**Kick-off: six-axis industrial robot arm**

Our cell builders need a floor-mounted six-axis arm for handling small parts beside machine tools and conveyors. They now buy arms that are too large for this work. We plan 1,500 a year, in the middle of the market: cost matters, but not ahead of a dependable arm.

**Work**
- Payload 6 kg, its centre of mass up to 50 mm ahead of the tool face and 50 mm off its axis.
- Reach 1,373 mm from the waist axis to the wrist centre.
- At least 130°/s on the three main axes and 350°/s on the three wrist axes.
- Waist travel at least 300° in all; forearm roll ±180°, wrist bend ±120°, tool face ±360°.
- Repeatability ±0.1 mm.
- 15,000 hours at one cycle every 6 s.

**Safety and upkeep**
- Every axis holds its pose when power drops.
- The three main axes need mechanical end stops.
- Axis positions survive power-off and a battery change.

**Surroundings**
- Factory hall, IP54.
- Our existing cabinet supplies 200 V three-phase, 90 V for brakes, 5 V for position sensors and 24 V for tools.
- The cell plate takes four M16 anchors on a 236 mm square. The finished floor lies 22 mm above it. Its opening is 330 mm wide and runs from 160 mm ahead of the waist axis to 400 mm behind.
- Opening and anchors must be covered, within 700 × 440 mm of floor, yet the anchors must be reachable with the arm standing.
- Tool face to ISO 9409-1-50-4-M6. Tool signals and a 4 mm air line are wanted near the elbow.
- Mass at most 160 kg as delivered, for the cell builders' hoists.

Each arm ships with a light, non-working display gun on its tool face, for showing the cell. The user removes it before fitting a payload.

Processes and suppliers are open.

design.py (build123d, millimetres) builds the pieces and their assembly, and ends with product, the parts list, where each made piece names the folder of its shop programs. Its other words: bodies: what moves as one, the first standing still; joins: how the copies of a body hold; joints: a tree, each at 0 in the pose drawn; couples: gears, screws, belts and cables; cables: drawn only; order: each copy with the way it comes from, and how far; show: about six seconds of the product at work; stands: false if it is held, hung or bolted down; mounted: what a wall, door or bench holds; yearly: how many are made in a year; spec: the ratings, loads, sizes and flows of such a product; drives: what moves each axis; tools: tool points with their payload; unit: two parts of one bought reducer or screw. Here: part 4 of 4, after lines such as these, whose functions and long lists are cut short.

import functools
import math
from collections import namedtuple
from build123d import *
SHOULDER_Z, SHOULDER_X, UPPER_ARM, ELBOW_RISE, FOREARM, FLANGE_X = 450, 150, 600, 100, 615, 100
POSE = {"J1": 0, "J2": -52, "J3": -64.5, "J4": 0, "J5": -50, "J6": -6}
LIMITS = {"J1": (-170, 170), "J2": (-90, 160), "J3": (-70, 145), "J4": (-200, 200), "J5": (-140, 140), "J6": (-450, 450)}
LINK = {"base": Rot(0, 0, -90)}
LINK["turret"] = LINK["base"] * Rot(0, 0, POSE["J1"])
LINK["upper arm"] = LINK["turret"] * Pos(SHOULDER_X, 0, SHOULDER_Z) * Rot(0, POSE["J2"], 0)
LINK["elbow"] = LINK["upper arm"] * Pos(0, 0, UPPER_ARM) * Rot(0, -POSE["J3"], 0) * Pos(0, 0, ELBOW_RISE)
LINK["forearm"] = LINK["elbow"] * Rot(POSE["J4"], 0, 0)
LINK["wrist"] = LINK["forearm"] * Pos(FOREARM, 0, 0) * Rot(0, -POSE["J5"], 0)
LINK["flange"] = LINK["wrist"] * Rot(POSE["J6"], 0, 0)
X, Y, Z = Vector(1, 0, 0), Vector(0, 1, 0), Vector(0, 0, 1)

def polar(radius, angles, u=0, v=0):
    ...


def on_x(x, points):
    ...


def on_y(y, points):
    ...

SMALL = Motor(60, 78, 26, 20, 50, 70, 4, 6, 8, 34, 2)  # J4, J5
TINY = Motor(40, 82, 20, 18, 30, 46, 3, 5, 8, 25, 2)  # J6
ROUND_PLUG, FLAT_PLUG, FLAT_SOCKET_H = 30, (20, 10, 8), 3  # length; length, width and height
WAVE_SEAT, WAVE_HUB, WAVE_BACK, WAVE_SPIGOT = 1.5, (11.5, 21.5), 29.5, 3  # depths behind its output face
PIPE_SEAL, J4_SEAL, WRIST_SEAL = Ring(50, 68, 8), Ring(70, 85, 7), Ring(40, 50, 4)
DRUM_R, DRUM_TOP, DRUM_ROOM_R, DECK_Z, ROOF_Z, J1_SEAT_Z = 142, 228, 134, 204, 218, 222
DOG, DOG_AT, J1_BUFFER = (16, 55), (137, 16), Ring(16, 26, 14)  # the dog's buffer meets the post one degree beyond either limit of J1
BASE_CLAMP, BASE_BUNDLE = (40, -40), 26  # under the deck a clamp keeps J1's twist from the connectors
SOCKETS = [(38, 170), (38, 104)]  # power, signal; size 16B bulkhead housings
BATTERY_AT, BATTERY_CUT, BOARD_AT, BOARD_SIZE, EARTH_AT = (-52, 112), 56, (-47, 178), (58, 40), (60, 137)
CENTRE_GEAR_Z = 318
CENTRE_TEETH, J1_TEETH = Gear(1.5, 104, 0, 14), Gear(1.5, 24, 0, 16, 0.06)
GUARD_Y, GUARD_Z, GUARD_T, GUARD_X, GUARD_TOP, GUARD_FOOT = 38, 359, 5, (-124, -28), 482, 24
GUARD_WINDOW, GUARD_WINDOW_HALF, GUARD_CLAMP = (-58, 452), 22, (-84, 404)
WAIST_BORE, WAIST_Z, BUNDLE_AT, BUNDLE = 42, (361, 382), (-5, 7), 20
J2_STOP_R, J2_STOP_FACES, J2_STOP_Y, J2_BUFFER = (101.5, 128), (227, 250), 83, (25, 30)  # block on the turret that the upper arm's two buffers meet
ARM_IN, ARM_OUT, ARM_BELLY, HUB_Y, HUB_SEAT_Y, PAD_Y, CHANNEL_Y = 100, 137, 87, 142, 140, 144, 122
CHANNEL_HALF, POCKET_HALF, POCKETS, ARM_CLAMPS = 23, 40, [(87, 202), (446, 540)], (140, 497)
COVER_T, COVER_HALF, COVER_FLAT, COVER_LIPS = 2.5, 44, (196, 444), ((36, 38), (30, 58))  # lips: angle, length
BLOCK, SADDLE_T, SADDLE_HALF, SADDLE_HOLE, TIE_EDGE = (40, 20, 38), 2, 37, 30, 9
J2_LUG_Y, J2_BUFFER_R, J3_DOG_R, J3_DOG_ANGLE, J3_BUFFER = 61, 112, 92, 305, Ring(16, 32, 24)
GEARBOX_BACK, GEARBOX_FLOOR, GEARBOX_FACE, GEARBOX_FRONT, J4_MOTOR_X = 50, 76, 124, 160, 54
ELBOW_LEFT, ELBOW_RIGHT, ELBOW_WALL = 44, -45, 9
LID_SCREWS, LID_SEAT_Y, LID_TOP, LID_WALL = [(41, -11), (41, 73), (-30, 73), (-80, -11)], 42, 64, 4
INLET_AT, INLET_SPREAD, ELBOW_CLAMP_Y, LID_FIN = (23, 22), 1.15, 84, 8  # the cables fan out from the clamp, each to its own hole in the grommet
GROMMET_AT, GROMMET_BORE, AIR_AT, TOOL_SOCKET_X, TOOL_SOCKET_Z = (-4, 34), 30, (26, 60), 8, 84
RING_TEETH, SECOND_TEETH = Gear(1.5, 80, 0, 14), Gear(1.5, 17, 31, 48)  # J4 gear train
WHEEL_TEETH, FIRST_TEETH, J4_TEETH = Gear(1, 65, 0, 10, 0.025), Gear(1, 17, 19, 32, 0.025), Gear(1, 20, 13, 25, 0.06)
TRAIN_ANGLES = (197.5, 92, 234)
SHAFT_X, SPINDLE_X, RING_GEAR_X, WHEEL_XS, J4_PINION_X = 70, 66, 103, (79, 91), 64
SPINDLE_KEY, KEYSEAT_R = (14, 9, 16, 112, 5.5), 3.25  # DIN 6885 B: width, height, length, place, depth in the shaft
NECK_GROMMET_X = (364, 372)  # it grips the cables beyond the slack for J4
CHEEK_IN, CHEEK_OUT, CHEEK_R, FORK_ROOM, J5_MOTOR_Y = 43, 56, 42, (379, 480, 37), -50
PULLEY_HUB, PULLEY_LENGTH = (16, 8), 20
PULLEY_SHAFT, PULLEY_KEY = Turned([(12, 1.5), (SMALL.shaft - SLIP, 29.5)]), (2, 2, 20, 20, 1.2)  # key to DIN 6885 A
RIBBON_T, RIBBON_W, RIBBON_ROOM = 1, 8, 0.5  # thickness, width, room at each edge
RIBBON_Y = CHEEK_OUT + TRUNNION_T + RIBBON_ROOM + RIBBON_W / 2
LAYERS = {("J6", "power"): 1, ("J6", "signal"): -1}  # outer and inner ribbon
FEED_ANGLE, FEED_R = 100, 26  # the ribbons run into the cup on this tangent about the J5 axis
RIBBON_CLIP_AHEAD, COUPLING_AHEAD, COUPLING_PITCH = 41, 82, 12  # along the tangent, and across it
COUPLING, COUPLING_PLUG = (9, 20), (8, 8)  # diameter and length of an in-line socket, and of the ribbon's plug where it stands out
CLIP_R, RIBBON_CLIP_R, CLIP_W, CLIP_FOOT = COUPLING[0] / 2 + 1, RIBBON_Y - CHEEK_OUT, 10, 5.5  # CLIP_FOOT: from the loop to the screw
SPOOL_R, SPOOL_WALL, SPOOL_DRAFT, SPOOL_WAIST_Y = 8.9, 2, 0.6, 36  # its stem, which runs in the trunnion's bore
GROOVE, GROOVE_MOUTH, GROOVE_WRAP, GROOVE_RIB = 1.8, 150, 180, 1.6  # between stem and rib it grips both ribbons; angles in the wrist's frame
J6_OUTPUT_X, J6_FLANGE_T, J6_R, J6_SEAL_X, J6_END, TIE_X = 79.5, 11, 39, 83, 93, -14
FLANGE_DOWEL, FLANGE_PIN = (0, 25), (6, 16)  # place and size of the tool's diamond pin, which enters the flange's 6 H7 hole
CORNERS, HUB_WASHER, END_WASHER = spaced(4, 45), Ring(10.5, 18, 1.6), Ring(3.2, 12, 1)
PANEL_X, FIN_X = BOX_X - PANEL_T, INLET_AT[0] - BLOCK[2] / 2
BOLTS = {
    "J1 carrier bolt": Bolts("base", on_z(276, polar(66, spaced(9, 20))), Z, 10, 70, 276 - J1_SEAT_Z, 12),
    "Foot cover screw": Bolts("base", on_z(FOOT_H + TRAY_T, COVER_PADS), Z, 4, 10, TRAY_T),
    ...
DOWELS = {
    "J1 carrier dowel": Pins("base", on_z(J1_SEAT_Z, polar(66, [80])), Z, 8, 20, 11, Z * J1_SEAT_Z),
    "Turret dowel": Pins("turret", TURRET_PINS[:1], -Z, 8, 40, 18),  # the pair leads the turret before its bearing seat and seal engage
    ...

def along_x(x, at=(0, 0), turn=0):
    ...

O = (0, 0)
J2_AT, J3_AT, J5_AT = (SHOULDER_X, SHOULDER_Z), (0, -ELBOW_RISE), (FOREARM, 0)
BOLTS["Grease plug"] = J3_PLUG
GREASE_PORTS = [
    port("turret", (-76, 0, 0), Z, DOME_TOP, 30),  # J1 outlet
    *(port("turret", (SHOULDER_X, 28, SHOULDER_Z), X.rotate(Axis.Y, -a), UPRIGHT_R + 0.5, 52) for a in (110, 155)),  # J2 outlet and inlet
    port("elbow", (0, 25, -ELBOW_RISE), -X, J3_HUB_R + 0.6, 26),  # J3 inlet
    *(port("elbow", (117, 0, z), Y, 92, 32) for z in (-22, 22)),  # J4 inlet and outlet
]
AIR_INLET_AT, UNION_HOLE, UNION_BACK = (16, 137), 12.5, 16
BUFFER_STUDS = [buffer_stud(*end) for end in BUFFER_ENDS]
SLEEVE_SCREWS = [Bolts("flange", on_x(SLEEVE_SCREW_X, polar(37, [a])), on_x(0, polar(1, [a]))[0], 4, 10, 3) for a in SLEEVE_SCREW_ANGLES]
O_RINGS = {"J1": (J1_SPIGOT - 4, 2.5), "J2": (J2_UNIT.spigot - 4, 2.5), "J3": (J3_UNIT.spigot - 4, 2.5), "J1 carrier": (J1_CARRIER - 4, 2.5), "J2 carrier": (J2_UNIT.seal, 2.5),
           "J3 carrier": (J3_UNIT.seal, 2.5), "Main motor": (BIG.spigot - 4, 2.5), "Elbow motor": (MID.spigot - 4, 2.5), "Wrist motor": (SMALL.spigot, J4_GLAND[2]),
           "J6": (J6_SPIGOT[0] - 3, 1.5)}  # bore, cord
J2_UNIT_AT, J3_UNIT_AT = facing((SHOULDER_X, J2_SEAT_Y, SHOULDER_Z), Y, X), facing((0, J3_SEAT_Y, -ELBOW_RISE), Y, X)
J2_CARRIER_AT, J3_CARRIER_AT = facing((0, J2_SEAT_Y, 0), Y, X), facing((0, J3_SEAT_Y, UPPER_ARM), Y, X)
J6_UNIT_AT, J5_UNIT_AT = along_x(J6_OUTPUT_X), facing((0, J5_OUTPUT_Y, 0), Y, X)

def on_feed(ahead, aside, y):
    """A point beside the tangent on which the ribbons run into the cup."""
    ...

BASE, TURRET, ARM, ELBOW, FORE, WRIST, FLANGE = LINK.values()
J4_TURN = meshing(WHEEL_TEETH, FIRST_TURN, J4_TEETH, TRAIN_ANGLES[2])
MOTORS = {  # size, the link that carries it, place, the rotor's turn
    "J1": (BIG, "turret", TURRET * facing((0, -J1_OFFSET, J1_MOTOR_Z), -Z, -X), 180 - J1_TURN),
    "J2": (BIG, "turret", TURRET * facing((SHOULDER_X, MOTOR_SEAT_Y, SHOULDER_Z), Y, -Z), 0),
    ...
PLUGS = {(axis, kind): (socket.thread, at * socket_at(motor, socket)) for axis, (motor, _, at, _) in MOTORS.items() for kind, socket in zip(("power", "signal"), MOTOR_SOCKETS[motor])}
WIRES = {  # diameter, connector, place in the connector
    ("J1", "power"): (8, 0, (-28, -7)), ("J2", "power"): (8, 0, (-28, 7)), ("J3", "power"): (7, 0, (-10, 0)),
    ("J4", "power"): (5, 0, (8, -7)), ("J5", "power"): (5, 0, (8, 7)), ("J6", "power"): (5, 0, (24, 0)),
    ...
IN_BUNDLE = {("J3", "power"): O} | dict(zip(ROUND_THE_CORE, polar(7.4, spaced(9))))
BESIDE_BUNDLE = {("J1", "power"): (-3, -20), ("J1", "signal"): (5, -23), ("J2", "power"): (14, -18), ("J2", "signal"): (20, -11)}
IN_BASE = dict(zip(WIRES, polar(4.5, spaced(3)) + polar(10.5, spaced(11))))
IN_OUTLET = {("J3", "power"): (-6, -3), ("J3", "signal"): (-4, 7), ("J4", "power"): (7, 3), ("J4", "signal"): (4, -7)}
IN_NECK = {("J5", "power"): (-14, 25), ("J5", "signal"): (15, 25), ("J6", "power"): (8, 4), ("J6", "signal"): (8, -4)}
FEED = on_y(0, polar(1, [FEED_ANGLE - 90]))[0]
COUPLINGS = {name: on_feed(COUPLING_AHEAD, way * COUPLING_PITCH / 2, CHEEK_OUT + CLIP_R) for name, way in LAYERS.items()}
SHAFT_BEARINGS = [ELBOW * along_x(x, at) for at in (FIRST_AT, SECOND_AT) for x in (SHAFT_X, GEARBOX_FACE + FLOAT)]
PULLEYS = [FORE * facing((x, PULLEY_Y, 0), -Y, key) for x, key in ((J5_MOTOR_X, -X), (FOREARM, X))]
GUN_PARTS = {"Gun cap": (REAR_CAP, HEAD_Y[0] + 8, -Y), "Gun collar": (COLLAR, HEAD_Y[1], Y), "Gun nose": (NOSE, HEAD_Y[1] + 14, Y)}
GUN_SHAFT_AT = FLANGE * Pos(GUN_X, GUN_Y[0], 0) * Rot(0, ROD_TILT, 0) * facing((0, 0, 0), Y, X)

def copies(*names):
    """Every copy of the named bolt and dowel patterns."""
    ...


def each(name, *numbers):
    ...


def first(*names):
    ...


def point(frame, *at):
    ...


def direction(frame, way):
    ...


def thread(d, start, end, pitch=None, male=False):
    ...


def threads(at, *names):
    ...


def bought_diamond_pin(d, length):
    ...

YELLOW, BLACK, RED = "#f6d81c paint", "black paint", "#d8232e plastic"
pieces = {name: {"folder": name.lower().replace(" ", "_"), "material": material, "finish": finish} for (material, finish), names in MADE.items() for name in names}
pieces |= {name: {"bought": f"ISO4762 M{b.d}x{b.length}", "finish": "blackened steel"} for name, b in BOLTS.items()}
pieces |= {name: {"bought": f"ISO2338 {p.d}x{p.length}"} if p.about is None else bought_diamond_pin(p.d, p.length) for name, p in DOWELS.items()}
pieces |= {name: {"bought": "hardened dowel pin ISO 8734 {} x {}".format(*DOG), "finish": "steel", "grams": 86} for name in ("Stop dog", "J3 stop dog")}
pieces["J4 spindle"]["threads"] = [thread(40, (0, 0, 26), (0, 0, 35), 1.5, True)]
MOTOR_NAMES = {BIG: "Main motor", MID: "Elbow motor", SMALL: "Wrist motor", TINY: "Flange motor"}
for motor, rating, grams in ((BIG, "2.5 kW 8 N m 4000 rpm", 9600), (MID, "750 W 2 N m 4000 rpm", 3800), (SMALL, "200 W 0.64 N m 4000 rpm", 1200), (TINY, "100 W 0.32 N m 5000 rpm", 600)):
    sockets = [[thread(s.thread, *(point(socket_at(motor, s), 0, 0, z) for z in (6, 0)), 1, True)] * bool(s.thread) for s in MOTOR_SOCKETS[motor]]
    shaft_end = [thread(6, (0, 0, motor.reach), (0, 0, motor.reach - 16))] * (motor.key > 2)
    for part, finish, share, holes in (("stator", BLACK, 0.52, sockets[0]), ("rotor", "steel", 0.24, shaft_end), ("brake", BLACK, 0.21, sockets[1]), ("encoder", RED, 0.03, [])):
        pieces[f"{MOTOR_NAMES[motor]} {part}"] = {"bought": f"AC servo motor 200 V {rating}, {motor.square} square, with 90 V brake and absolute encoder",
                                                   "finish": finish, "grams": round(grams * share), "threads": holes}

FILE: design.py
for name, bought, grams in (("Centre bearing", "ball bearing 6812, 60 x 78 x 10", 104), ("Spindle bearing", "sealed ball bearing 6907-2RS, 35 x 55 x 10", 74),
                            ("Roll bearing", "crossed-roller bearing RB6013, 60 x 90 x 13", 300), ("Shaft bearing", "BEARING 6900", 10),
                            ("Trunnion bearing", "sealed ball bearing 6805-2RS, 25 x 37 x 7", 22)):
    pieces |= {f"{name} {ring}": {"bought": bought, "finish": "steel", "grams": round(grams * share, 1)} for ring, share in (("inner", 0.27), ("outer", 0.73))}
J1_REDUCER = "hollow cycloidal reducer, size 50C, 32.54:1, 490 N m, with main bearings and seal"
J2_REDUCER = "cycloidal reducer, size 40E, 141:1, 412 N m, with main bearings and seal"
J3_REDUCER = "cycloidal reducer, size 20E, 141:1, 167 N m, with main bearings and seal"
WAVE_REDUCER = "strain wave reducer, flat unit size 20, 50:1, 17 N m, with crossed-roller bearing and sealed input bearing"
CONNECTOR = "rectangular connector size 16B: keyed socket and latching hood, 40 poles 500 V 16 A for power, 72 poles for signals"
BATTERY = "battery pack 6 V: case with a snap lid and four 1.5 V C cells"
pieces |= {
    "J1 reducer case": {"bought": J1_REDUCER, "finish": BLACK, "grams": 5800, "threads": threads(Location(), "J1 case bolt")},
    "J1 reducer carrier": {"bought": J1_REDUCER, "finish": "blackened steel", "grams": 8000},
    "J1 reducer input": {"bought": J1_REDUCER, "finish": "steel", "grams": 800, "threads": threads(Location(), "Centre gear screw")},
    "J2 reducer case": {"bought": J2_REDUCER, "finish": BLACK, "grams": 3200},
    "J2 reducer carrier": {"bought": J2_REDUCER, "finish": "blackened steel", "grams": 6000, "threads": threads(J2_CARRIER_AT, "J2 hub bolt", "J2 pin screw")},
    "J2 reducer input": {"bought": J2_REDUCER, "finish": "steel", "grams": 280},
    "J3 reducer case": {"bought": J3_REDUCER, "finish": BLACK, "grams": 1700},
    "J3 reducer carrier": {"bought": J3_REDUCER, "finish": "blackened steel", "grams": 2800, "threads": threads(J3_CARRIER_AT, "J3 hub bolt")},
    "J3 reducer input": {"bought": J3_REDUCER, "finish": "steel", "grams": 220},
    "Circular spline": {"bought": WAVE_REDUCER, "finish": "steel", "grams": 400},
    "Flexspline": {"bought": WAVE_REDUCER, "finish": "steel", "grams": 125, "threads": threads(J6_UNIT_AT, "J6 output screw")},
    "Wave generator": {"bought": WAVE_REDUCER, "finish": "steel", "grams": 125},
    "Driving pulley": {"bought": "timing pulley HTD 3M, 20 teeth, keyed bore 8", "finish": "aluminium", "grams": 12, "threads": [thread(3, *((0, d / 2, PULLEY_HUB[1] / 2) for d in (PULLEY_HUB[0], SMALL.shaft)))]},
    "Driven pulley": {"bought": "timing pulley HTD 3M, 24 teeth, keyed bore 8", "finish": "aluminium", "grams": 16},
    "Belt": {"bought": "timing belt HTD 420-3M-9", "material": "rubber CR", "finish": "black rubber", "grams": 10},
    "Locknut": {"bought": "self-locking shaft nut KM8, M40 x 1.5", "finish": "steel", "grams": 85, "threads": [thread(40, (0, 0, 0), (0, 0, 9), 1.5)]},
    "Spindle key": {"bought": "parallel key DIN 6885 B {} x {} x {}".format(*SPINDLE_KEY), "finish": "steel", "grams": 16},
    "Pulley key": {"bought": "parallel key DIN 6885 A {} x {} x {}".format(*PULLEY_KEY), "finish": "steel", "grams": 0.6},
    "Pulley shaft washer": {"bought": "washer {} x {} x {}".format(*END_WASHER), "finish": "steel", "grams": 0.8},
    "Hub washer": {"bought": "hardened washer ISO 7092 10, 18 across", "finish": "blackened steel", "grams": 2},
    "J2 buffer": {"bought": "polyurethane buffer {} x {} with M8 stud, 90 Shore A".format(*J2_BUFFER), "material": "TPU", "finish": "black rubber", "grams": 30,
                  "threads": [thread(8, (0, 0, 0), (0, 0, -10), male=True)]},
    **{name: {"bought": "polyurethane buffer bush {} x {} x {}, 90 Shore A".format(*ring), "material": "TPU", "finish": "#e8c81c plastic", "grams": grams}
       for name, ring, grams in (("J1 buffer", J1_BUFFER, 6), ("J3 buffer", J3_BUFFER, 18))},
    "Pinion washer": {"bought": "washer ISO 7094 6, 22 across", "finish": "steel", "grams": 5},
    "Flange dowel": bought_diamond_pin(*FLANGE_PIN), "Standoff": {"bought": "STANDOFF M3x10"},
    **{name: {"bought": "ISO7380 M4x10", "finish": "zinc steel"} for name in ("Tube screw", "Foot cover screw")},
    "Collar set screw": {"bought": "ISO4026 M5x8"}, "Head set screw": {"bought": "ISO4026 M6x30"},
    "Pulley set screw": {"bought": "ISO4026 M3x4"}, "Rod set screw": {"bought": "ISO4026 M5x12"}, "Port plug": {"bought": "ISO4026 M6x8", "finish": "blackened steel"},
    "Pinion set screw": {"bought": "ISO4026 M4x4"}, "Air fitting nut": {"bought": "ISO4035 M12x1"},
    "Sealing washer": {"bought": "sealing washer DIN 7603 A 5 x 9 x 1", "material": "copper", "finish": "copper", "grams": 0.4},
    **{name: {"bought": "shim washer DIN 988 4 x 8 x 1", "finish": "steel", "grams": 0.3} for name in ("Cover shim", "Lid shim")},
    "Waist grommet": {"bought": "split five-way cable grommet for a 42 hole", "material": "rubber EPDM", "finish": "black rubber", "grams": 28},
    "Trunnion screw": {"bought": "ISO10642 M4x12", "finish": "blackened steel"},
    "Bulkhead socket": {"bought": CONNECTOR, "finish": "#77787c paint", "grams": 190},
    "Connector hood": {"bought": CONNECTOR, "finish": "#8d8f94 paint", "grams": 230},
    "Battery case": {"bought": BATTERY, "finish": "black plastic", "grams": 50}, "Battery lid": {"bought": BATTERY, "finish": "black plastic", "grams": 20},
    "Cell": {"bought": BATTERY, "finish": "nickel", "grams": 66},
    "Earth lug": {"bought": "ring terminal M5", "finish": "tin", "material": "copper", "grams": 2},
    "Air fitting": {"bought": "push-in bulkhead union for 4 mm tube, M12 x 1", "finish": "nickel", "grams": 20, "threads": [thread(12, (0, 0, 0), (0, 0, -UNION_BACK), 1, True)]},
    "Grease nipple": {"bought": "grease nipple M6", "finish": "blackened steel", "grams": 10, "threads": [thread(6, (0, 0, 0), (0, 0, -6), male=True)]},
    "Tool socket": {"bought": "round socket, 12 poles, M16 x 1.5", "finish": "blackened steel", "grams": 25, "threads": [thread(16, (0, 0, 0), (0, 0, -7), male=True)]},
    "Clamp block": {"bought": "slit rubber cable block, bore 20", "material": "rubber EPDM", "finish": "black rubber", "grams": 22},
    "Base clamp block": {"bought": f"slit rubber cable block, bore {BASE_BUNDLE}", "material": "rubber EPDM", "finish": "black rubber", "grams": 18},
    **{name: {"bought": bought, "material": "rubber EPDM", "finish": "black rubber", "grams": grams} for name, bought, grams in (
        ("Grommet", "split four-way cable grommet for a 30 hole, IP54", 10), ("Neck grommet", "split four-way cable grommet for a 72 hole", 38),
        ("Lid grommet", "split ten-way cable grommet for a 30 hole, IP54", 6), ("Edge grommet", "edge protector strip for 5 mm sheet", 4))},
    "Cable clip": {"bought": "rubber-lined P-clip for 9 mm", "finish": "zinc steel", "grams": 4},
    "Ribbon clip": {"bought": "P-clip for 17 mm with a slit rubber insert for flat cable", "finish": "zinc steel", "grams": 8},
    **{name: {"bought": f"keyed slim in-line plug and socket with latch and cable grip, {poles}", "material": "PA6", "finish": "black plastic", "grams": 3}
       for name, poles in (("J6 power connector", "6 poles 250 V 4 A"), ("J6 signal connector", "7 poles 50 V 1 A"))},
    "Cable tie": {"bought": "cable tie 3.6 x 200", "material": "PA6", "finish": "black plastic", "grams": 0.7, "flexible": True},
    **{name: {"bought": f"keyed round plug M{d} x 1", "finish": "black plastic", "grams": round(d ** 3 / 300), "threads": [thread(d, (0, 0, 1), (0, 0, 6), 1)]}
       for name, d in (("Power plug", 20), ("Signal plug", 16))},
    **{name: {"bought": f"keyed flat motor plug with latches, IP65, {poles}", "material": "PA6", "finish": "black plastic", "grams": 4}
       for name, poles in (("Wrist power plug", "6 poles 250 V 5 A"), ("Wrist signal plug", "7 poles 50 V 1 A"))},
    **{name: {"bought": "radial shaft seal {} x {} x {}".format(*ring), "material": "rubber NBR", "finish": "black rubber", "grams": 15}
       for name, ring in (("Pipe seal", PIPE_SEAL), ("J4 seal", J4_SEAL), ("Wrist seal", WRIST_SEAL))},
    **{f"{name} O-ring": {"bought": f"ORING {bore}x{cord}", "material": "rubber NBR"} for name, (bore, cord) in O_RINGS.items()},
}


def motor_copies(axis, *parts):
    return [f"{MOTOR_NAMES[MOTORS[axis][0]]} {part}-{2 if axis in ('J2', 'J5') else 1}" for part in parts or ("stator", "rotor", "brake", "encoder")]


def motor_cases(*axes):
    return [name for axis in axes for name in motor_copies(axis, "stator", "brake", "encoder")]


def flat_plugs(number):
    return [f"Wrist {kind} plug-{number}" for kind in ("power", "signal")]


bodies = {
    "base": first("Base"),
    "turret": first("Turret", "J1 reducer case", "J1 O-ring", "Centre bearing outer", "Pipe seal", "Cable guard", "J2 reducer case", "J2 O-ring", "Clamp saddle", "Clamp block")
    + motor_cases("J1", "J2") + each("Main motor O-ring", 1, 2) + each("Power plug", 1, 2) + each("Signal plug", 1, 2) + each("Port plug", 1, 2, 3)
    + first("Waist grommet", "Edge grommet", "J1 buffer"),
    "upper arm": first("Upper arm", "Harness cover", "J2 reducer carrier", "J3 reducer carrier", "J2 carrier O-ring", "J3 carrier O-ring", "J3 buffer")
    + each("Clamp saddle", 2, 3) + each("Clamp block", 2, 3) + each("Hub washer", *range(1, 17)) + each("J2 buffer", 1, 2),
    "elbow": first("Elbow housing", "Gearbox cover", "Elbow lid", "Lid gasket", "Lid grommet", "Grommet", "Tool socket", "J3 reducer case", "J3 O-ring", "Elbow motor O-ring", "Spindle bearing outer",
                   "Roll bearing outer", "Bearing retainer", "J4 seal", "Wrist motor O-ring") + flat_plugs(1) + motor_cases("J3", "J4") + each("Lid shim", 1, 2, 3, 4) + each("Shaft bearing outer", 1, 2, 3, 4)
    + each("Port plug", 4, 5, 6) + each("Sealing washer", *range(1, 7))
    + ["Clamp saddle-4", "Clamp block-4", "Power plug-3", "Signal plug-3", "Air fitting-2"],
    "forearm": first("Forearm", "Nut plate", "J4 spindle", "J4 ring gear", "Spindle key", "Locknut", "Spindle bearing inner", "Roll bearing inner", "Circular spline", "Belt",
                     "Trunnion", "Trunnion bearing inner") + motor_cases("J5") + first("Cable cover", "Belt cover", "Neck grommet", "Ribbon clip", "Wrist seal")
    + each("Fork gasket", 1, 2) + flat_plugs(2) + each("Cover shim", *range(1, 9)) + each("Cable clip", 1, 2) + first("J6 power connector", "J6 signal connector"),
    "wrist": first("Wrist body", "J5 hub", "J6 housing", "J6 motor plate", "J6 O-ring", "Cable tie", "Cable spool", "Flexspline", "Trunnion bearing outer")
    + motor_cases("J6") + flat_plugs(3) + ["Circular spline-2", "Wrist seal-2"],
    "flange": first("Tool flange", "Flange dowel", "Tool adapter", "Tool tube", "Tool stem", "Gun head", "Gun shaft", "Gun rod", "Rod set screw", "Head set screw", *GUN_PARTS)
    + ["Flexspline-2"] + each("Tube screw", 1, 2, 3, 4) + each("Collar set screw", 1, 2, 3),
    "J1 centre gear": first("Centre gear", "J1 reducer input", "Centre bearing inner") + copies("Centre gear screw"),
    "J1 rotor": motor_copies("J1", "rotor") + first("J1 pinion", "Pinion washer", "J1 pinion screw"),
    "J2 rotor": motor_copies("J2", "rotor") + first("J2 reducer input", "J2 input screw"),
    "J3 rotor": motor_copies("J3", "rotor") + first("J3 reducer input", "J3 input screw"),
    "J4 second shaft": ["J4 second shaft-1", "J4 wheel-2"] + each("Shaft bearing inner", 3, 4),
    "J4 first shaft": first("J4 first shaft", "J4 wheel") + each("Shaft bearing inner", 1, 2),
    "J4 rotor": motor_copies("J4", "rotor") + first("J4 pinion", "Pinion set screw"),
    "J5 input": first("Wave generator", "Pulley shaft", "Pulley key", "Driven pulley", "Pulley shaft washer", "Pulley shaft screw"),
    "J5 rotor": motor_copies("J5", "rotor") + first("Driving pulley", "Pulley set screw"),
    "J6 rotor": motor_copies("J6", "rotor") + ["Wave generator-2"],
}
listed = {name for names in bodies.values() for name in names}
for name, pattern in (BOLTS | DOWELS).items():
    bodies[pattern.link] += [copy for copy in copies(name) if copy not in listed]


def hinge(name, on, moves, frame, axis=Z):
    joint = {"name": name, "type": "hinge", "on": on, "moves": moves, "at": list(frame.position), "axis": direction(frame, axis)}
    return joint | ({"range": [limit - POSE[name] for limit in LIMITS[name]]} if name in LIMITS else {})


def put(names, frame, way, travel):
    return {"put": [names] if isinstance(names, str) else names, "from": direction(frame, way), "travel": travel}


def drive_in(*names, only=slice(None)):
    return [put(copies(name)[only], LINK[BOLTS[name].link], BOLTS[name].up, BOLTS[name].length + 240) for name in names]


def press_in(*names):
    return [put(copies(name), LINK[DOWELS[name].link], DOWELS[name].up, DOWELS[name].length + 40) for name in names]


def group(name, start, *steps):
    return {"group": name, "steps": [{"put": [start] if isinstance(start, str) else start}, *steps]}


def rings(name, number=1):
    return [f"{name} inner-{number}", f"{name} outer-{number}"]


def reducer(axis):
    return first(*(f"{axis} reducer {part}" for part in ("case", "carrier", "input")))


def plug_ports(link):
    return [put(f"Port plug-{k}", LINK[link], plug.up, 120) for k, (plug, _) in enumerate(GREASE_PORTS, 1) if plug.link == link]


def wave_unit(number):
    return [f"{part}-{number}" for part in ("Circular spline", "Flexspline", "Wave generator")]


order = [
    {"put": ["Base-1"]}, put("Cable pipe-1", BASE, Z, 40), *press_in("J1 carrier dowel"), put("Stop post-1", BASE, Z, 160), *drive_in("Stop post bolt"), put("Grease nipple-1", BASE, X, 60),
    group("J1 reducer", reducer("J1"), put("J1 carrier O-ring-1", BASE, -Z, 20)), put("@J1 reducer", BASE, Z, 170), *drive_in("J1 carrier bolt"), put("J1 O-ring-1", BASE, Z, 110),
    put("Centre gear-1", BASE, Z, 70), *drive_in("Centre gear screw"), put(rings("Centre bearing"), BASE, Z, 60),
    group("turret", "Turret-1", put("Pipe seal-1", TURRET, -Z, 90), *press_in("Turret dowel", "Turret diamond pin", "Stop dog"), put("J1 buffer-1", TURRET, -Z, 40), *plug_ports("turret")),
    put("@turret", BASE, Z, 130), *drive_in("J1 case bolt"),
    group("J1 motor", motor_copies("J1"), put("Main motor O-ring-1", TURRET, -Z, 70), put("J1 pinion-1", TURRET, -Z, 70), put("Pinion washer-1", TURRET, -Z, 20), *drive_in("J1 pinion screw")),
    put("@J1 motor", TURRET, Z, 260), *drive_in("J1 motor bolt"),
    group("J2 reducer", reducer("J2")[:2], put("J2 O-ring-1", TURRET, -Y, 60)), put("@J2 reducer", TURRET, Y, 200), *drive_in("J2 case bolt"),
    group("J2 motor", motor_copies("J2"), put("Main motor O-ring-2", TURRET, Y, 70), put("J2 reducer input-1", TURRET, Y, 70), *drive_in("J2 input screw")),
    put("@J2 motor", TURRET, -Y, 280), *drive_in("J2 motor bolt"), put("Waist grommet-1", TURRET, Z, 220),
    group("guard", "Cable guard-1", put("Edge grommet-1", TURRET, Y, 20)), put("@guard", TURRET, Z, 220), *drive_in("Guard screw"),
    put("Clamp block-1", TURRET, Y, 160), put("Clamp saddle-1", TURRET, Y, 160), *drive_in("Guard clamp screw"),
    group("upper arm", "Upper arm-1", *press_in("J2 dowel", "J3 dowel", "J3 stop dog"), put("J3 buffer-1", ARM, -Y, 60),
          *(put(f"J2 buffer-{k}", ARM, stud.up, 60) for k, stud in enumerate(BUFFER_STUDS, 1))),

    put("J2 carrier O-ring-1", ARM, Y, 120), put("@upper arm", ARM, Y, 120), put(each("Hub washer", *range(1, 11)), ARM, Y, 20), *drive_in("J2 hub bolt", "J2 pin screw"),
    group("J3 reducer", reducer("J3")[:2], put("J3 O-ring-1", ELBOW, -Y, 70), put("J3 carrier O-ring-1", ELBOW, Y, 10)),
    group("J3 motor", motor_copies("J3"), put("Elbow motor O-ring-1", ELBOW, Y, 70), put("J3 reducer input-1", ELBOW, Y, 70), *drive_in("J3 input screw")),
    group("J4 motor", motor_copies("J4"), put("Wrist motor O-ring-1", ELBOW, X, 50), put("J4 pinion-1", ELBOW, X, 40), put("Pinion set screw-1", ELBOW * along_x(0, O, J4_TURN), Y, 60)),
    group("first shaft", "J4 first shaft-1", put("J4 wheel-1", ELBOW, -X, 40), put(rings("Shaft bearing", 1), ELBOW, -X, 20)),
    group("second shaft", "J4 second shaft-1", put("J4 wheel-2", ELBOW, -X, 40), put(rings("Shaft bearing", 3), ELBOW, -X, 20)),
    group("gear train", "@first shaft", put("@second shaft", ELBOW * along_x(0, O, TRAIN_ANGLES[1]), -X, 40)),  # wheels and bearings overlap, so the shafts go in meshed
    group("elbow", "Elbow housing-1", *plug_ports("elbow"), put("@J3 reducer", ELBOW, Y, 100), *drive_in("J3 case bolt"), put("@J3 motor", ELBOW, -Y, 240), *drive_in("J3 motor bolt"),
          put(["Air fitting-2", "Grommet-1"], ELBOW, -Y, 140),
          put("@J4 motor", ELBOW, -X, 190), *drive_in("J4 motor screw"), put("@gear train", ELBOW, X, 70), *press_in("Gearbox dowel", "Gearbox diamond pin")),
    put("@elbow", ELBOW, -Y, 320), put(each("Hub washer", *range(11, 17)), ARM, Y, 20), *drive_in("J3 hub bolt", "Grease plug"),
    group("gearbox cover", "Gearbox cover-1", put("J4 seal-1", ELBOW, -X, 40), put(rings("Roll bearing"), ELBOW, -X, 30),
          *(put(rings("Shaft bearing", k), ELBOW, -X, 20) for k in (2, 4)), put("Bearing retainer-1", ELBOW, -X, 20),
          put(each("Sealing washer", *range(1, 7)), ELBOW, X, 20), *drive_in("Retainer bolt")),
    group("forearm", "Forearm-1", *press_in("Forearm dowel", "Forearm diamond pin"), put("J4 spindle-1", FORE, -X, 20), *drive_in("Spindle bolt"),
          put("Spindle key-1", FORE, Y, 50), put("@gearbox cover", FORE, -X, 110), put("J4 ring gear-1", FORE, -X, 70), put("Locknut-1", FORE, -X, 50), put(rings("Spindle bearing"), FORE, -X, 20)),
    put("@forearm", FORE, X, 700), *drive_in("Gearbox bolt"),
    {"put": ["Neck grommet-1"], "path": [direction(FORE, X * 40), direction(FORE, Y * 210)]},
    put("Wrist seal-1", FORE, -Y, 170), put("Wrist body-1", FORE, X, 160), put("J5 hub-1", FORE, -Y, 170),
    group("pulley shaft", "Pulley shaft-1", put("Pulley key-1", FORE, X, 20), put("Driven pulley-1", FORE, Y, 40)),
    group("J5 unit", wave_unit(1), put("@pulley shaft", FORE, -Y, 40), put("Pulley shaft washer-1", FORE, Y, 30), *drive_in("Pulley shaft screw")),
    put("@J5 unit", FORE, -Y, 170), *drive_in("J5 case screw", "J5 output screw"),
    group("J5 motor", motor_copies("J5"), put(flat_plugs(2), FORE, -X, 20)), put("@J5 motor", FORE, Y, 280), put("Nut plate-1", FORE, -Y, 150), *drive_in("J5 motor screw"),
    put("Driving pulley-1", FORE, -Y, 140), put("Pulley set screw-1", PULLEYS[0], Y, 70),
    {"put": ["Belt-1"], "in_place": "wound"},  # the endless belt goes on slack with the pulleys, and the motor is slid back to tension it
    group("motor plate", "J6 motor plate-1", *press_in("Spool pin")),
    group("J6 unit", "J6 housing-1", put(wave_unit(2), WRIST, -X, 50), put("@motor plate", WRIST, -X, 30), *drive_in("J6 case screw"),
          put(motor_copies("J6"), WRIST, -X, 40), *drive_in("J6 motor screw"), put("Wrist seal-2", WRIST, X, 20), put("Tool flange-1", WRIST, X, 30), *drive_in("J6 output screw"),
          *(put(plug, WRIST, way, 40) for plug, way in zip(flat_plugs(3), (Z, -Z))), {"put": ["Cable tie-1"], "in_place": "tied"}),  # its leads hang out of the wrist's mouth
    *press_in("J6 dowel"), put("J6 O-ring-1", WRIST, X, 200), put("@J6 unit", WRIST, X, 200), *drive_in("J6 housing screw"),
    group("trunnion", "Trunnion-1", put(rings("Trunnion bearing"), FORE, -Y, 20)), put("@trunnion", FORE, Y, 170), *drive_in("Trunnion screw"),
    put("Cable spool-1", FORE, Y, 150),  # with the ribbons threaded through it, pressed into its groove and wound on
    *(group(f"{kind} coupling", f"Cable clip-{k}", put(f"J6 {kind} connector-1", FORE, -FEED, 40)) for k, (_, kind) in enumerate(LAYERS, 1)),
    *(put(f"@{kind} coupling", FORE, Y, 150) for _, kind in LAYERS), put("Ribbon clip-1", FORE, Y, 150), *drive_in("Clip screw"),
    put("Fork gasket-1", FORE, Y, 150), put(each("Cover shim", 1, 2, 3, 4), FORE, Y, 150), put("Cable cover-1", FORE, Y, 150),
    put("Fork gasket-2", FORE, -Y, 150), put(each("Cover shim", 5, 6, 7, 8), FORE, -Y, 150), put("Belt cover-1", FORE, -Y, 150),
    *drive_in("Left cover screw", "Right cover screw"),
    put(each("Clamp block", 2, 3), ARM, Y, 90), put(each("Clamp saddle", 2, 3), ARM, Y, 90), *drive_in("Arm clamp screw"),
    put("Harness cover-1", ARM, Y, 70), *drive_in("Harness cover screw"),
    group("lid", "Elbow lid-1", put("Lid grommet-1", ELBOW, Y, 60), put("Clamp block-4", ELBOW, X, 60), put("Clamp saddle-4", ELBOW, X, 60), *drive_in("Elbow clamp screw")),
    put("Tool socket-1", ELBOW, Z, 40), *(put(names, ELBOW, Y, 150) for names in ("Lid gasket-1", each("Lid shim", 1, 2, 3, 4), "@lid")), *drive_in("Elbow lid screw"),
    put(first("Power plug", "Signal plug"), TURRET, -X, 60), put(["Power plug-2", "Signal plug-2"], TURRET, -Z, 60),
    put(["Power plug-3", "Signal plug-3"], ELBOW, -X, 60), put(flat_plugs(1), ELBOW, Z, 90),
    *({"put": names, "path": [direction(BASE, -Z * 50), direction(BASE, -X * 300)]} for names in (["Base clamp block-1"], ["Clamp saddle-5"], copies("Base clamp screw"))),  # through the panel's window
    group("panel", "Connector panel-1", put("Air fitting-1", BASE, -X, 30), put("Air fitting nut-1", BASE, X, 30),
          put(each("Standoff", 1, 2, 3, 4), BASE, -X, 30), put("Battery board-1", BASE, X, 20), *drive_in("Board screw"),
          *(put([f"Bulkhead socket-{k}", f"Connector hood-{k}"], BASE, -X, 140) for k in (1, 2)), put("Battery case-1", BASE, -X, 170),
          put("Earth lug-1", BASE, -X, 130), *drive_in("Socket screw", "Battery case screw", "Earth screw")),
    put("@panel", BASE, -X, 350), *drive_in("Panel screw"), put(each("Cell", 1, 2, 3, 4), BASE, -X, 170), put("Battery lid-1", BASE, -X, 130),
    group("adapter", "Tool adapter-1", put("Flange dowel-1", FLANGE, -X, 20)), put("@adapter", FLANGE, X, 30), *drive_in("Adapter bolt"),
    group("gun", "Gun head-1", put("Tool stem-1", FLANGE, -X, 30), put("Tool tube-1", FLANGE, -X, 40), put("Gun shaft-1", FLANGE, Y, 160), put("Head set screw-1", FLANGE, -Z, 50),
          put("Gun cap-1", FLANGE, -Y, 60), put("Gun collar-1", FLANGE, Y, 120), put("Gun nose-1", FLANGE, Y, 110), put(each("Collar set screw", 1, 2, 3), FLANGE, -Z, 50),
          put("Gun rod-1", GUN_SHAFT_AT, X, 80), put("Rod set screw-1", GUN_SHAFT_AT, Z, 30)),
    put("@gun", FLANGE, X, 50), *(put(f"Tube screw-{k + 1}", FLANGE, b.up, 30) for k, b in enumerate(SLEEVE_SCREWS)),
    put("Left foot cover-1", BASE, Y, 220), put("Right foot cover-1", BASE, -Y, 220),  # on site, once the anchor bolts are tight
    *({"put": each("Foot cover screw", k, k + 2), "path": [direction(BASE, Z * 60), direction(BASE, way * 200)]} for k, way in ((1, -Y), (2, Y))),
]

# Rails, all from the controller cabinet, whose two-channel stop circuit drops the servo contactors and the brake supply:
#   200 V three-phase from the six amplifiers, 20 A peak for J1 and J2, 12 A for J3, 4 A for J4 to J6; 90 V DC, 0.3 A for each brake;
#   5 V DC, 0.3 A for each serial encoder, backed by the 6 V cells through the battery board; 24 V DC, 1 A for the tool socket.
# Every motor has a six-core cable from the upper connector: three phases, the brake pair, and an earth core for the motor and the link that carries it.
#   They take 36 of its 40 contacts, two for each phase of J1 and J2; the earth cores go to its frame.
# Every encoder has a screened cable from the lower connector, where the battery board's output ends too: 5 V, data and battery pairs. With the tool's they take 54 of 72 contacts.
# J6's two round cables end at the couplings under the cable cover. Flat leads go on to its motor: ETFE ribbon with 0.05 mm strands, rated for 10 million bends on 10 mm,
#   six cores of 0.2 mm2, 300 V 4 A, for power and brake, and three screened pairs for the encoder. They lie in PTFE grease in the trunnion's cup.
# The air line is a 4 mm tube between the two unions.
SLEEVE_Y, GUARD_SLEEVE_Y = CHANNEL_Y + BLOCK[2] / 2, GUARD_Y + GUARD_T + BLOCK[2] / 2
# Stations of the harness: link, point, heading, the bundle's first cross direction, and how far it is spread
# It sags ahead of the base's clamp, so that the panel can be drawn off; the loose loop from there to the waist grommet takes J1's twist
BASE_LOOP = [("base", (-36, 80, 76), X, Y), ("base", (46, 54, 126), (1, -2, 3), (1, 1, 0)), *(("base", (BASE_CLAMP[0], BASE_CLAMP[1] + y, DECK_Z - BLOCK[2] / 2), -Y, X) for y in (12, -12)),
             ("base", (14, -112, 128), (-1, 0, -2), X), ("base", (-20, -36, 34), Y, X), ("base", (-10, 32, 100), Z, X)]
WAIST = [(link, (*BUNDLE_AT, z), Z, X) for link, z in (("base", DECK_Z), ("turret", WAIST_Z[0] - 4), ("turret", 410))]
GUARD = [("turret", on_y(GUARD_Y + GUARD_T / 2, [GUARD_WINDOW])[0], (-0.6, 0.8, 0), (0.4, 0.3, 0.85)),
         ("turret", (GUARD_CLAMP[0], GUARD_SLEEVE_Y, GUARD_CLAMP[1] + 12), -Z, (-0.4, 0.9, 0))]
SHOULDER_LOOP = [("turret", (GUARD_CLAMP[0], GUARD_SLEEVE_Y, GUARD_CLAMP[1] - 14), (0, 0.3, -1), -X), ("turret", (-68, 122, 345), (0.4, 0.8, -0.5), -X),
                 ("turret", (8, 164, 305), (1, 0.2, 0), -Z), ("turret", (80, 172, 400), Z, X), ("upper arm", (-22, 166, 80), (0.7, -0.3, 0.7), X),
                 ("upper arm", (0, SLEEVE_Y, ARM_CLAMPS[0] - 14), (0, -0.3, 1), X)]
ARM_RUN = [("upper arm", (0, SLEEVE_Y, ARM_CLAMPS[0] + 12), Z, X), *(("upper arm", (0, CHANNEL_Y + 11, z), Z, X) for z in COVER_FLAT), ("upper arm", (0, SLEEVE_Y, ARM_CLAMPS[1] - 12), Z, X)]
# The elbow's loop arches over the J3 axis, so that its length hardly changes, and comes down to the lid beyond the upper arm's sweep
ELBOW_LOOP = [("upper arm", (0, SLEEVE_Y, ARM_CLAMPS[1] + 14), (0, 0.45, 1), X), ("upper arm", (10, 226, 560), (-3, 5, 9), X),
              ("elbow", on_y(ELBOW_CLAMP_Y + 14, [INLET_AT])[0], -Y, X)]
INLET = [("elbow", on_y(y, [INLET_AT])[0], -Y, X, spread) for y, spread in ((ELBOW_CLAMP_Y - 6, 1), (LID_TOP, INLET_SPREAD), (LID_SEAT_Y, INLET_SPREAD))]
# A loose turn in the neck winds and unwinds with J4
NECK = [*(("elbow", (x, 0, 0), X, -Z) for x in (SPINDLE_X - 6, GEARBOX_FACE + 6)),
        *(("forearm", on_x(200 + 25 * k, polar(24, [90 * k + 90]))[0], on_x(2, polar(3, [90 * k + 180]))[0], on_x(0, polar(1, [90 * k + 270]))[0]) for k in range(5))]
GROOVE_R = SPOOL_R + GROOVE / 2
COIL = (FEED_R, 24, 23, 21, 19, 18, GROOVE_R)  # the clock spring's radius at each half turn: it winds and unwinds with J5


def outlet(name):
    return [("elbow", on_y(y, [GROMMET_AT])[0] + on_y(0, [IN_OUTLET[name]])[0], -Y) for y in (ELBOW_RIGHT + ELBOW_WALL, ELBOW_RIGHT)]


def neck_end(name):
    return "forearm", (sum(NECK_GROMMET_X) / 2, *IN_NECK[name]), X


def to_coupling(name):
    """From the neck, past the J5 motor, to the coupling under the cable cover."""
    return [neck_end(name), ("forearm", (388, 34, IN_NECK[name][1]), Y), ("forearm", (420, 66, IN_NECK[name][1]), X), ("forearm", COUPLINGS[name] - FEED * COUPLING[1] / 2, FEED)]


def clockwise(link, centre, radius, start, angles):
    return [(link, on_y(RIBBON_Y, polar(radius, [start - a], *centre))[0], on_y(0, polar(1, [start - a - 90]))[0]) for a in angles]


def to_wrist(name):
    """From the coupling through the ribbon clip, round the clock spring into the spool's groove, and down its stem to the tie on the J6 motor."""
    way = LAYERS[name]
    layer = way * RIBBON_T / 2
    stations = [("forearm", COUPLINGS[name] + FEED * (COUPLING[1] / 2 + COUPLING_PLUG[1]), FEED),
                *(("forearm", on_feed(RIBBON_CLIP_AHEAD + k * CLIP_W / 2, layer, RIBBON_Y), FEED) for k in (1, -1))]
    for k, (outer, inner) in enumerate(zip(COIL, COIL[1:])):
        start = FEED_ANGLE - 180 * k
        stations += clockwise("forearm", polar((outer - inner) / 2, [start], *J5_AT)[0], (outer + inner) / 2 + layer, start, range(0, 180, 45))
    stations += clockwise("wrist", O, GROOVE_R + layer, GROOVE_MOUTH, range(0, GROOVE_WRAP + 1, 45))
    return [*stations, ("wrist", (2, RIBBON_Y, -9 - layer), -X), ("wrist", (-3, RIBBON_Y - 1, -6 - layer), (-1, -1, 2)), ("wrist", (-3 - layer, CHEEK_OUT - 2, 1 + layer), -Y),
            ("wrist", (1, SPOOL_WAIST_Y, 2 * way), -Y), ("wrist", (TIE_X + 2, TINY.square / 2 + 2.5, 2 * way), -X)]


BRANCHES = {  # shared stations beyond the waist or the elbow's inlet, then a cable's own
    ("J1", "power"): ([], [("turret", (-70, -18, 450), -X), ("turret", (-140, -58, 442), -Y)]),
    ("J1", "signal"): ([], [("turret", (-70, -22, 502), -X), ("turret", (-135, -58, 502), -Y)]),
    ("J2", "power"): ([], [("turret", (42, -12, 446), X), ("turret", (76, -14, 404), -Z), ("turret", (98, -52, 354), (0.3, -1, -0.6)), ("turret", (122, -72, 326), (1, 0, -0.7))]),
    ("J2", "signal"): ([], [("turret", (44, -18, 434), X), ("turret", (76, -26, 404), -Z), ("turret", (90, -68, 356), (0.6, -1, -0.7)), ("turret", (138, -102, 322), (0.6, -1, 0))]),
    ("J3", "power"): ([], [*outlet(("J3", "power")), ("elbow", (-60, -76, 32), -X), ("elbow", (-126, -66, -50), -Z)]),
    ("J3", "signal"): ([], [*outlet(("J3", "signal")), ("elbow", (-60, -88, 38), -X), ("elbow", (-122, -97, -50), -Z)]),
    ("J4", "power"): ([], [*outlet(("J4", "power"))]),
    ("J4", "signal"): ([], [*outlet(("J4", "signal"))]),
    ("J5", "power"): (NECK, [neck_end(("J5", "power")), ("forearm", (385, *IN_NECK["J5", "power"]), X)]),
    ("J5", "signal"): (NECK, [neck_end(("J5", "signal")), ("forearm", (385, *IN_NECK["J5", "signal"]), X)]),
    ("J6", "power"): (NECK, to_coupling(("J6", "power"))),
    ("J6", "signal"): (NECK, to_coupling(("J6", "signal"))),
    "tool": ([], [("elbow", (TOOL_SOCKET_X, 0, TOOL_SOCKET_Z - 7), Z)]),
    "air": ([], [("elbow", (AIR_AT[0], ELBOW_RIGHT + UNION_BACK, AIR_AT[1]), -Y)]),
}
# Outside the ribbon clip and the spool's groove, where nothing moves them, a ribbon's cores are parted and sleeved; each lead is drawn at the ribbon's thickness
FLAT_LEADS = {
    ("J6", "power"): [*to_wrist(("J6", "power")), ("wrist", (-32, 17, 19), (0, -1, 1)), ("wrist", (TIE_X, 0, 27), X)],
    ("J6", "signal"): [*to_wrist(("J6", "signal")), ("wrist", (-37, 22.5, -3), -X), ("wrist", (-53, 17, -19), (0, -1, -1))],
}


def station(link, at, heading, cross=None, spread=1, offset=O):
    at, heading = Vector(at), Vector(heading).normalized()
    if cross is not None:
        second = heading.cross(Vector(cross)).normalized()
        at += (second.cross(heading) * offset[0] + second * offset[1]) * spread
    return [link, point(LINK[link], at), direction(LINK[link], heading)]


def plug_end(name):
    size, at = PLUGS[name]
    outlet_at, way = ((0, 0, ROUND_PLUG), Z) if size else ((FLAT_PLUG[0] / 2, 0, FLAT_SOCKET_H + FLAT_PLUG[2] / 2), X)
    return [MOTORS[name[0]][1], point(at, *outlet_at), direction(at, -way)]


def wire(name):
    (d, socket, (y, z)), (shared, own), offset = WIRES[name], BRANCHES[name], (IN_BUNDLE | BESIDE_BUNDLE)[name]
    trunk = WAIST + ([] if name[0] in ("J1", "J2") else GUARD + SHOULDER_LOOP + ARM_RUN + ELBOW_LOOP + INLET) + shared
    start = station("base", (PANEL_X + (UNION_BACK if name == "air" else 14), SOCKETS[socket][0] + y, SOCKETS[socket][1] + z), X)
    loop = [station(*s, offset=IN_BASE[name]) for s in BASE_LOOP]
    end = [plug_end(name)] if name in PLUGS and name not in FLAT_LEADS else []
    return {"d": d, "finish": "black rubber", "through": [start, *loop, *(station(*s, offset=offset) for s in trunk), *(station(*s) for s in own), *end]}


def lead(d, finish, *stations):
    return {"d": d, "finish": finish, "through": [station(*s) for s in stations]}


def flat_lead(name):
    return {"d": RIBBON_T, "finish": "grey plastic", "through": [*(station(*s) for s in FLAT_LEADS[name]), plug_end(name)]}


POLES = [("red plastic", -1.5), ("black plastic", 1.5)]
cables = [
    *map(wire, WIRES),
    lead(36, "#b3afb4 plastic", *SHOULDER_LOOP), lead(36, "#b3afb4 plastic", *ELBOW_LOOP),
    *(lead(2, finish, ("base", (PANEL_X + 50, BATTERY_AT[0] - 14 + pole, BATTERY_AT[1] + 20), X), ("base", (PANEL_X + 12, BOARD_AT[0] - 14 + pole, BOARD_AT[1]), -X)) for finish, pole in POLES),
    *(lead(2, finish, ("base", (PANEL_X + 12, BOARD_AT[0] + 14, BOARD_AT[1] + pole), X), ("base", (PANEL_X + 14, SOCKETS[1][0] - 33, SOCKETS[1][1] + 10 + pole), -X)) for finish, pole in POLES),
    lead(4, "#b9cf3a plastic", ("base", (PANEL_X - 12, EARTH_AT[0] + 11, EARTH_AT[1]), -X), ("base", (-262, 104, 128), (-1, 0, -0.2)), ("base", (-300, 104, 156), Z),
         ("base", (-262, 110, 178), X), ("base", (-226, 114, 146), -Z), ("base", (-250, 100, 100), (-0.5, -1, -0.3)), ("base", (PANEL_X - 89, SOCKETS[1][0] + 16, SOCKETS[1][1]), -Y)),  # the earth lead runs on from this gland to the cabinet
    *map(flat_lead, FLAT_LEADS),
]

product = {
    "name": "Six-axis industrial robot arm",
    "yearly": 1500,
    "pieces": pieces,
    "bodies": bodies,
    "joins": [[*pair, "press"] for pair in [
        first("Waist grommet", "Turret"), first("Cable pipe", "Base"), first("Neck grommet", "Forearm"), first("Grommet", "Elbow housing"),
        first("Lid grommet", "Elbow lid"), first("Centre bearing inner", "Centre gear"), first("Pipe seal", "Turret"),
        first("J4 wheel", "J4 first shaft"), ["J4 wheel-2", "J4 second shaft-1"],
        *zip(each("Shaft bearing inner", 1, 3), first("J4 first shaft", "J4 second shaft")), *([name, "Gearbox cover-1"] for name in each("Shaft bearing outer", 2, 4)),
        first("Spindle bearing inner", "J4 spindle"), first("Roll bearing inner", "J4 spindle"), first("Roll bearing outer", "Gearbox cover"),
        first("J4 seal", "Gearbox cover"), first("Wrist seal", "Forearm"), ["Wrist seal-2", "J6 housing-1"], first("Trunnion bearing inner", "Trunnion"),
        first("J1 carrier dowel", "Base"), *([name, "Turret-1"] for name in copies("Turret dowel", "Turret diamond pin", "Stop dog")), first("J6 dowel", "Wrist body"),
        *([name, "Upper arm-1"] for name in copies("J2 dowel", "J3 dowel", "J3 stop dog")), first("J1 buffer", "Stop dog"), first("J3 buffer", "J3 stop dog"),
        first("Tool stem", "Tool tube"), first("Tool stem", "Gun head"), first("Flange dowel", "Tool adapter"), first("Spool pin", "J6 motor plate"),
        *([name, "Elbow housing-1"] for name in copies("Gearbox dowel", "Gearbox diamond pin")),
        *([name, "Forearm-1"] for name in copies("Forearm dowel", "Forearm diamond pin")), *([name, "Connector panel-1"] for name in each("Standoff", 1, 2, 3, 4))]]
    + [["Cable spool-1", "Spool pin-1", "snap"], ["Battery lid-1", "Battery case-1", "snap"], ["Cable tie-1", "Flange motor stator-1", "tie"]]
    + [[f"Cable clip-{k}", f"J6 {kind} connector-1", "clamp"] for k, (_, kind) in enumerate(LAYERS, 1)]
    + [[plug, part, "snap"] for k, axis in enumerate(("J4", "J5", "J6"), 1) for plug, part in zip(flat_plugs(k), motor_copies(axis, "stator", "brake"))],
    "joints": [
        hinge("J1", "base", "turret", TURRET * Pos(0, 0, 255)), hinge("J2", "turret", "upper arm", TURRET * J2_UNIT_AT), hinge("J3", "upper arm", "elbow", ELBOW * J3_UNIT_AT, -Z),
        hinge("J4", "elbow", "forearm", ELBOW * along_x(GEARBOX_FACE)), hinge("J5", "forearm", "wrist", WRIST, -Y), hinge("J6", "wrist", "flange", WRIST * J6_UNIT_AT),
        hinge("J1 centre gear", "turret", "J1 centre gear", TURRET * Pos(0, 0, CENTRE_GEAR_Z)),
        hinge("J4 second shaft", "elbow", "J4 second shaft", SHAFT_BEARINGS[2]), hinge("J4 first shaft", "elbow", "J4 first shaft", SHAFT_BEARINGS[0]),
        hinge("J5 input", "forearm", "J5 input", WRIST * J5_UNIT_AT * Pos(0, 0, -WAVE_HUB[1]), -Z),
        *(hinge(f"{axis} rotor", link, f"{axis} rotor", at) for axis, (_, link, at, _) in MOTORS.items()),
    ],
    "couples": [
        {"follows": "J1 centre gear", "drive": "J1", "ratio": -32.54, "between": first("J1 reducer input", "J1 reducer carrier"), "unit": True},
        {"follows": "J1 rotor", "drive": "J1 centre gear", "ratio": CENTRE_TEETH.teeth / J1_TEETH.teeth, "between": first("J1 pinion", "Centre gear")},
        {"follows": "J2 rotor", "drive": "J2", "ratio": 141, "between": first("J2 reducer input", "J2 reducer carrier"), "unit": True},
        {"follows": "J3 rotor", "drive": "J3", "ratio": 141, "between": first("J3 reducer input", "J3 reducer carrier"), "unit": True},
        {"follows": "J4 second shaft", "drive": "J4", "ratio": -RING_TEETH.teeth / SECOND_TEETH.teeth, "between": first("J4 second shaft", "J4 ring gear")},
        {"follows": "J4 first shaft", "drive": "J4 second shaft", "ratio": -WHEEL_TEETH.teeth / FIRST_TEETH.teeth, "between": ["J4 first shaft-1", "J4 wheel-2"]},
        {"follows": "J4 rotor", "drive": "J4 first shaft", "ratio": -WHEEL_TEETH.teeth / J4_TEETH.teeth, "between": first("J4 pinion", "J4 wheel")},
        {"follows": "J5 input", "drive": "J5", "ratio": -50, "between": first("Wave generator", "Flexspline"), "unit": True},
        {"follows": "J5 rotor", "drive": "J5 input", "between": first("Driving pulley", "Driven pulley"), "belt": "Belt-1"},
        {"follows": "J6 rotor", "drive": "J6", "ratio": -50, "between": ["Wave generator-2", "Flexspline-2"], "unit": True},
    ],
    "drives": [{"joint": axis, "by": motor_copies(axis, "stator", "rotor"), "rated": rated, "peak": peak, "speed": speed, "brake": True}
               for axis, rated, peak, speed in (("J1", 490, 1225, 150), ("J2", 412, 1029, 160), ("J3", 167, 412, 170), ("J4", 34, 100, 400), ("J5", 17, 39, 400), ("J6", 11, 33, 520))],
    "tools": [{"on": "Tool flange-1", "at": point(FLANGE, FLANGE_X, 0, 0), "payload_kg": 6}],
    "cables": cables,
    "order": order,
    "show": [
        {"move": {"J1": 35, "J2": 62, "J3": 62, "J5": -25}, "seconds": 1.5},
        {"move": {"J1": 35, "J2": 82, "J3": 70, "J4": 30, "J5": -20, "J6": 90}, "seconds": 1},
        {"move": {"J1": -45, "J2": 82, "J3": 70, "J4": -30, "J5": -20, "J6": -90}, "seconds": 1.5, "steady": True},
        {"move": {"J1": -45, "J2": 45, "J3": 80, "J4": 175, "J5": 95, "J6": 180}, "seconds": 1.2},
        {"move": {axis: 0 for axis in POSE}, "seconds": 1.3},
    ],
    "stands": False,
    "mounted": ["Base-1"],
    # IP54 holds for drives, motors and plugs; the base is a cable way that drains at its open foot, and its board is varnished
    "spec": {"grams": 143000, "volts": 200, "ip": 54},
}
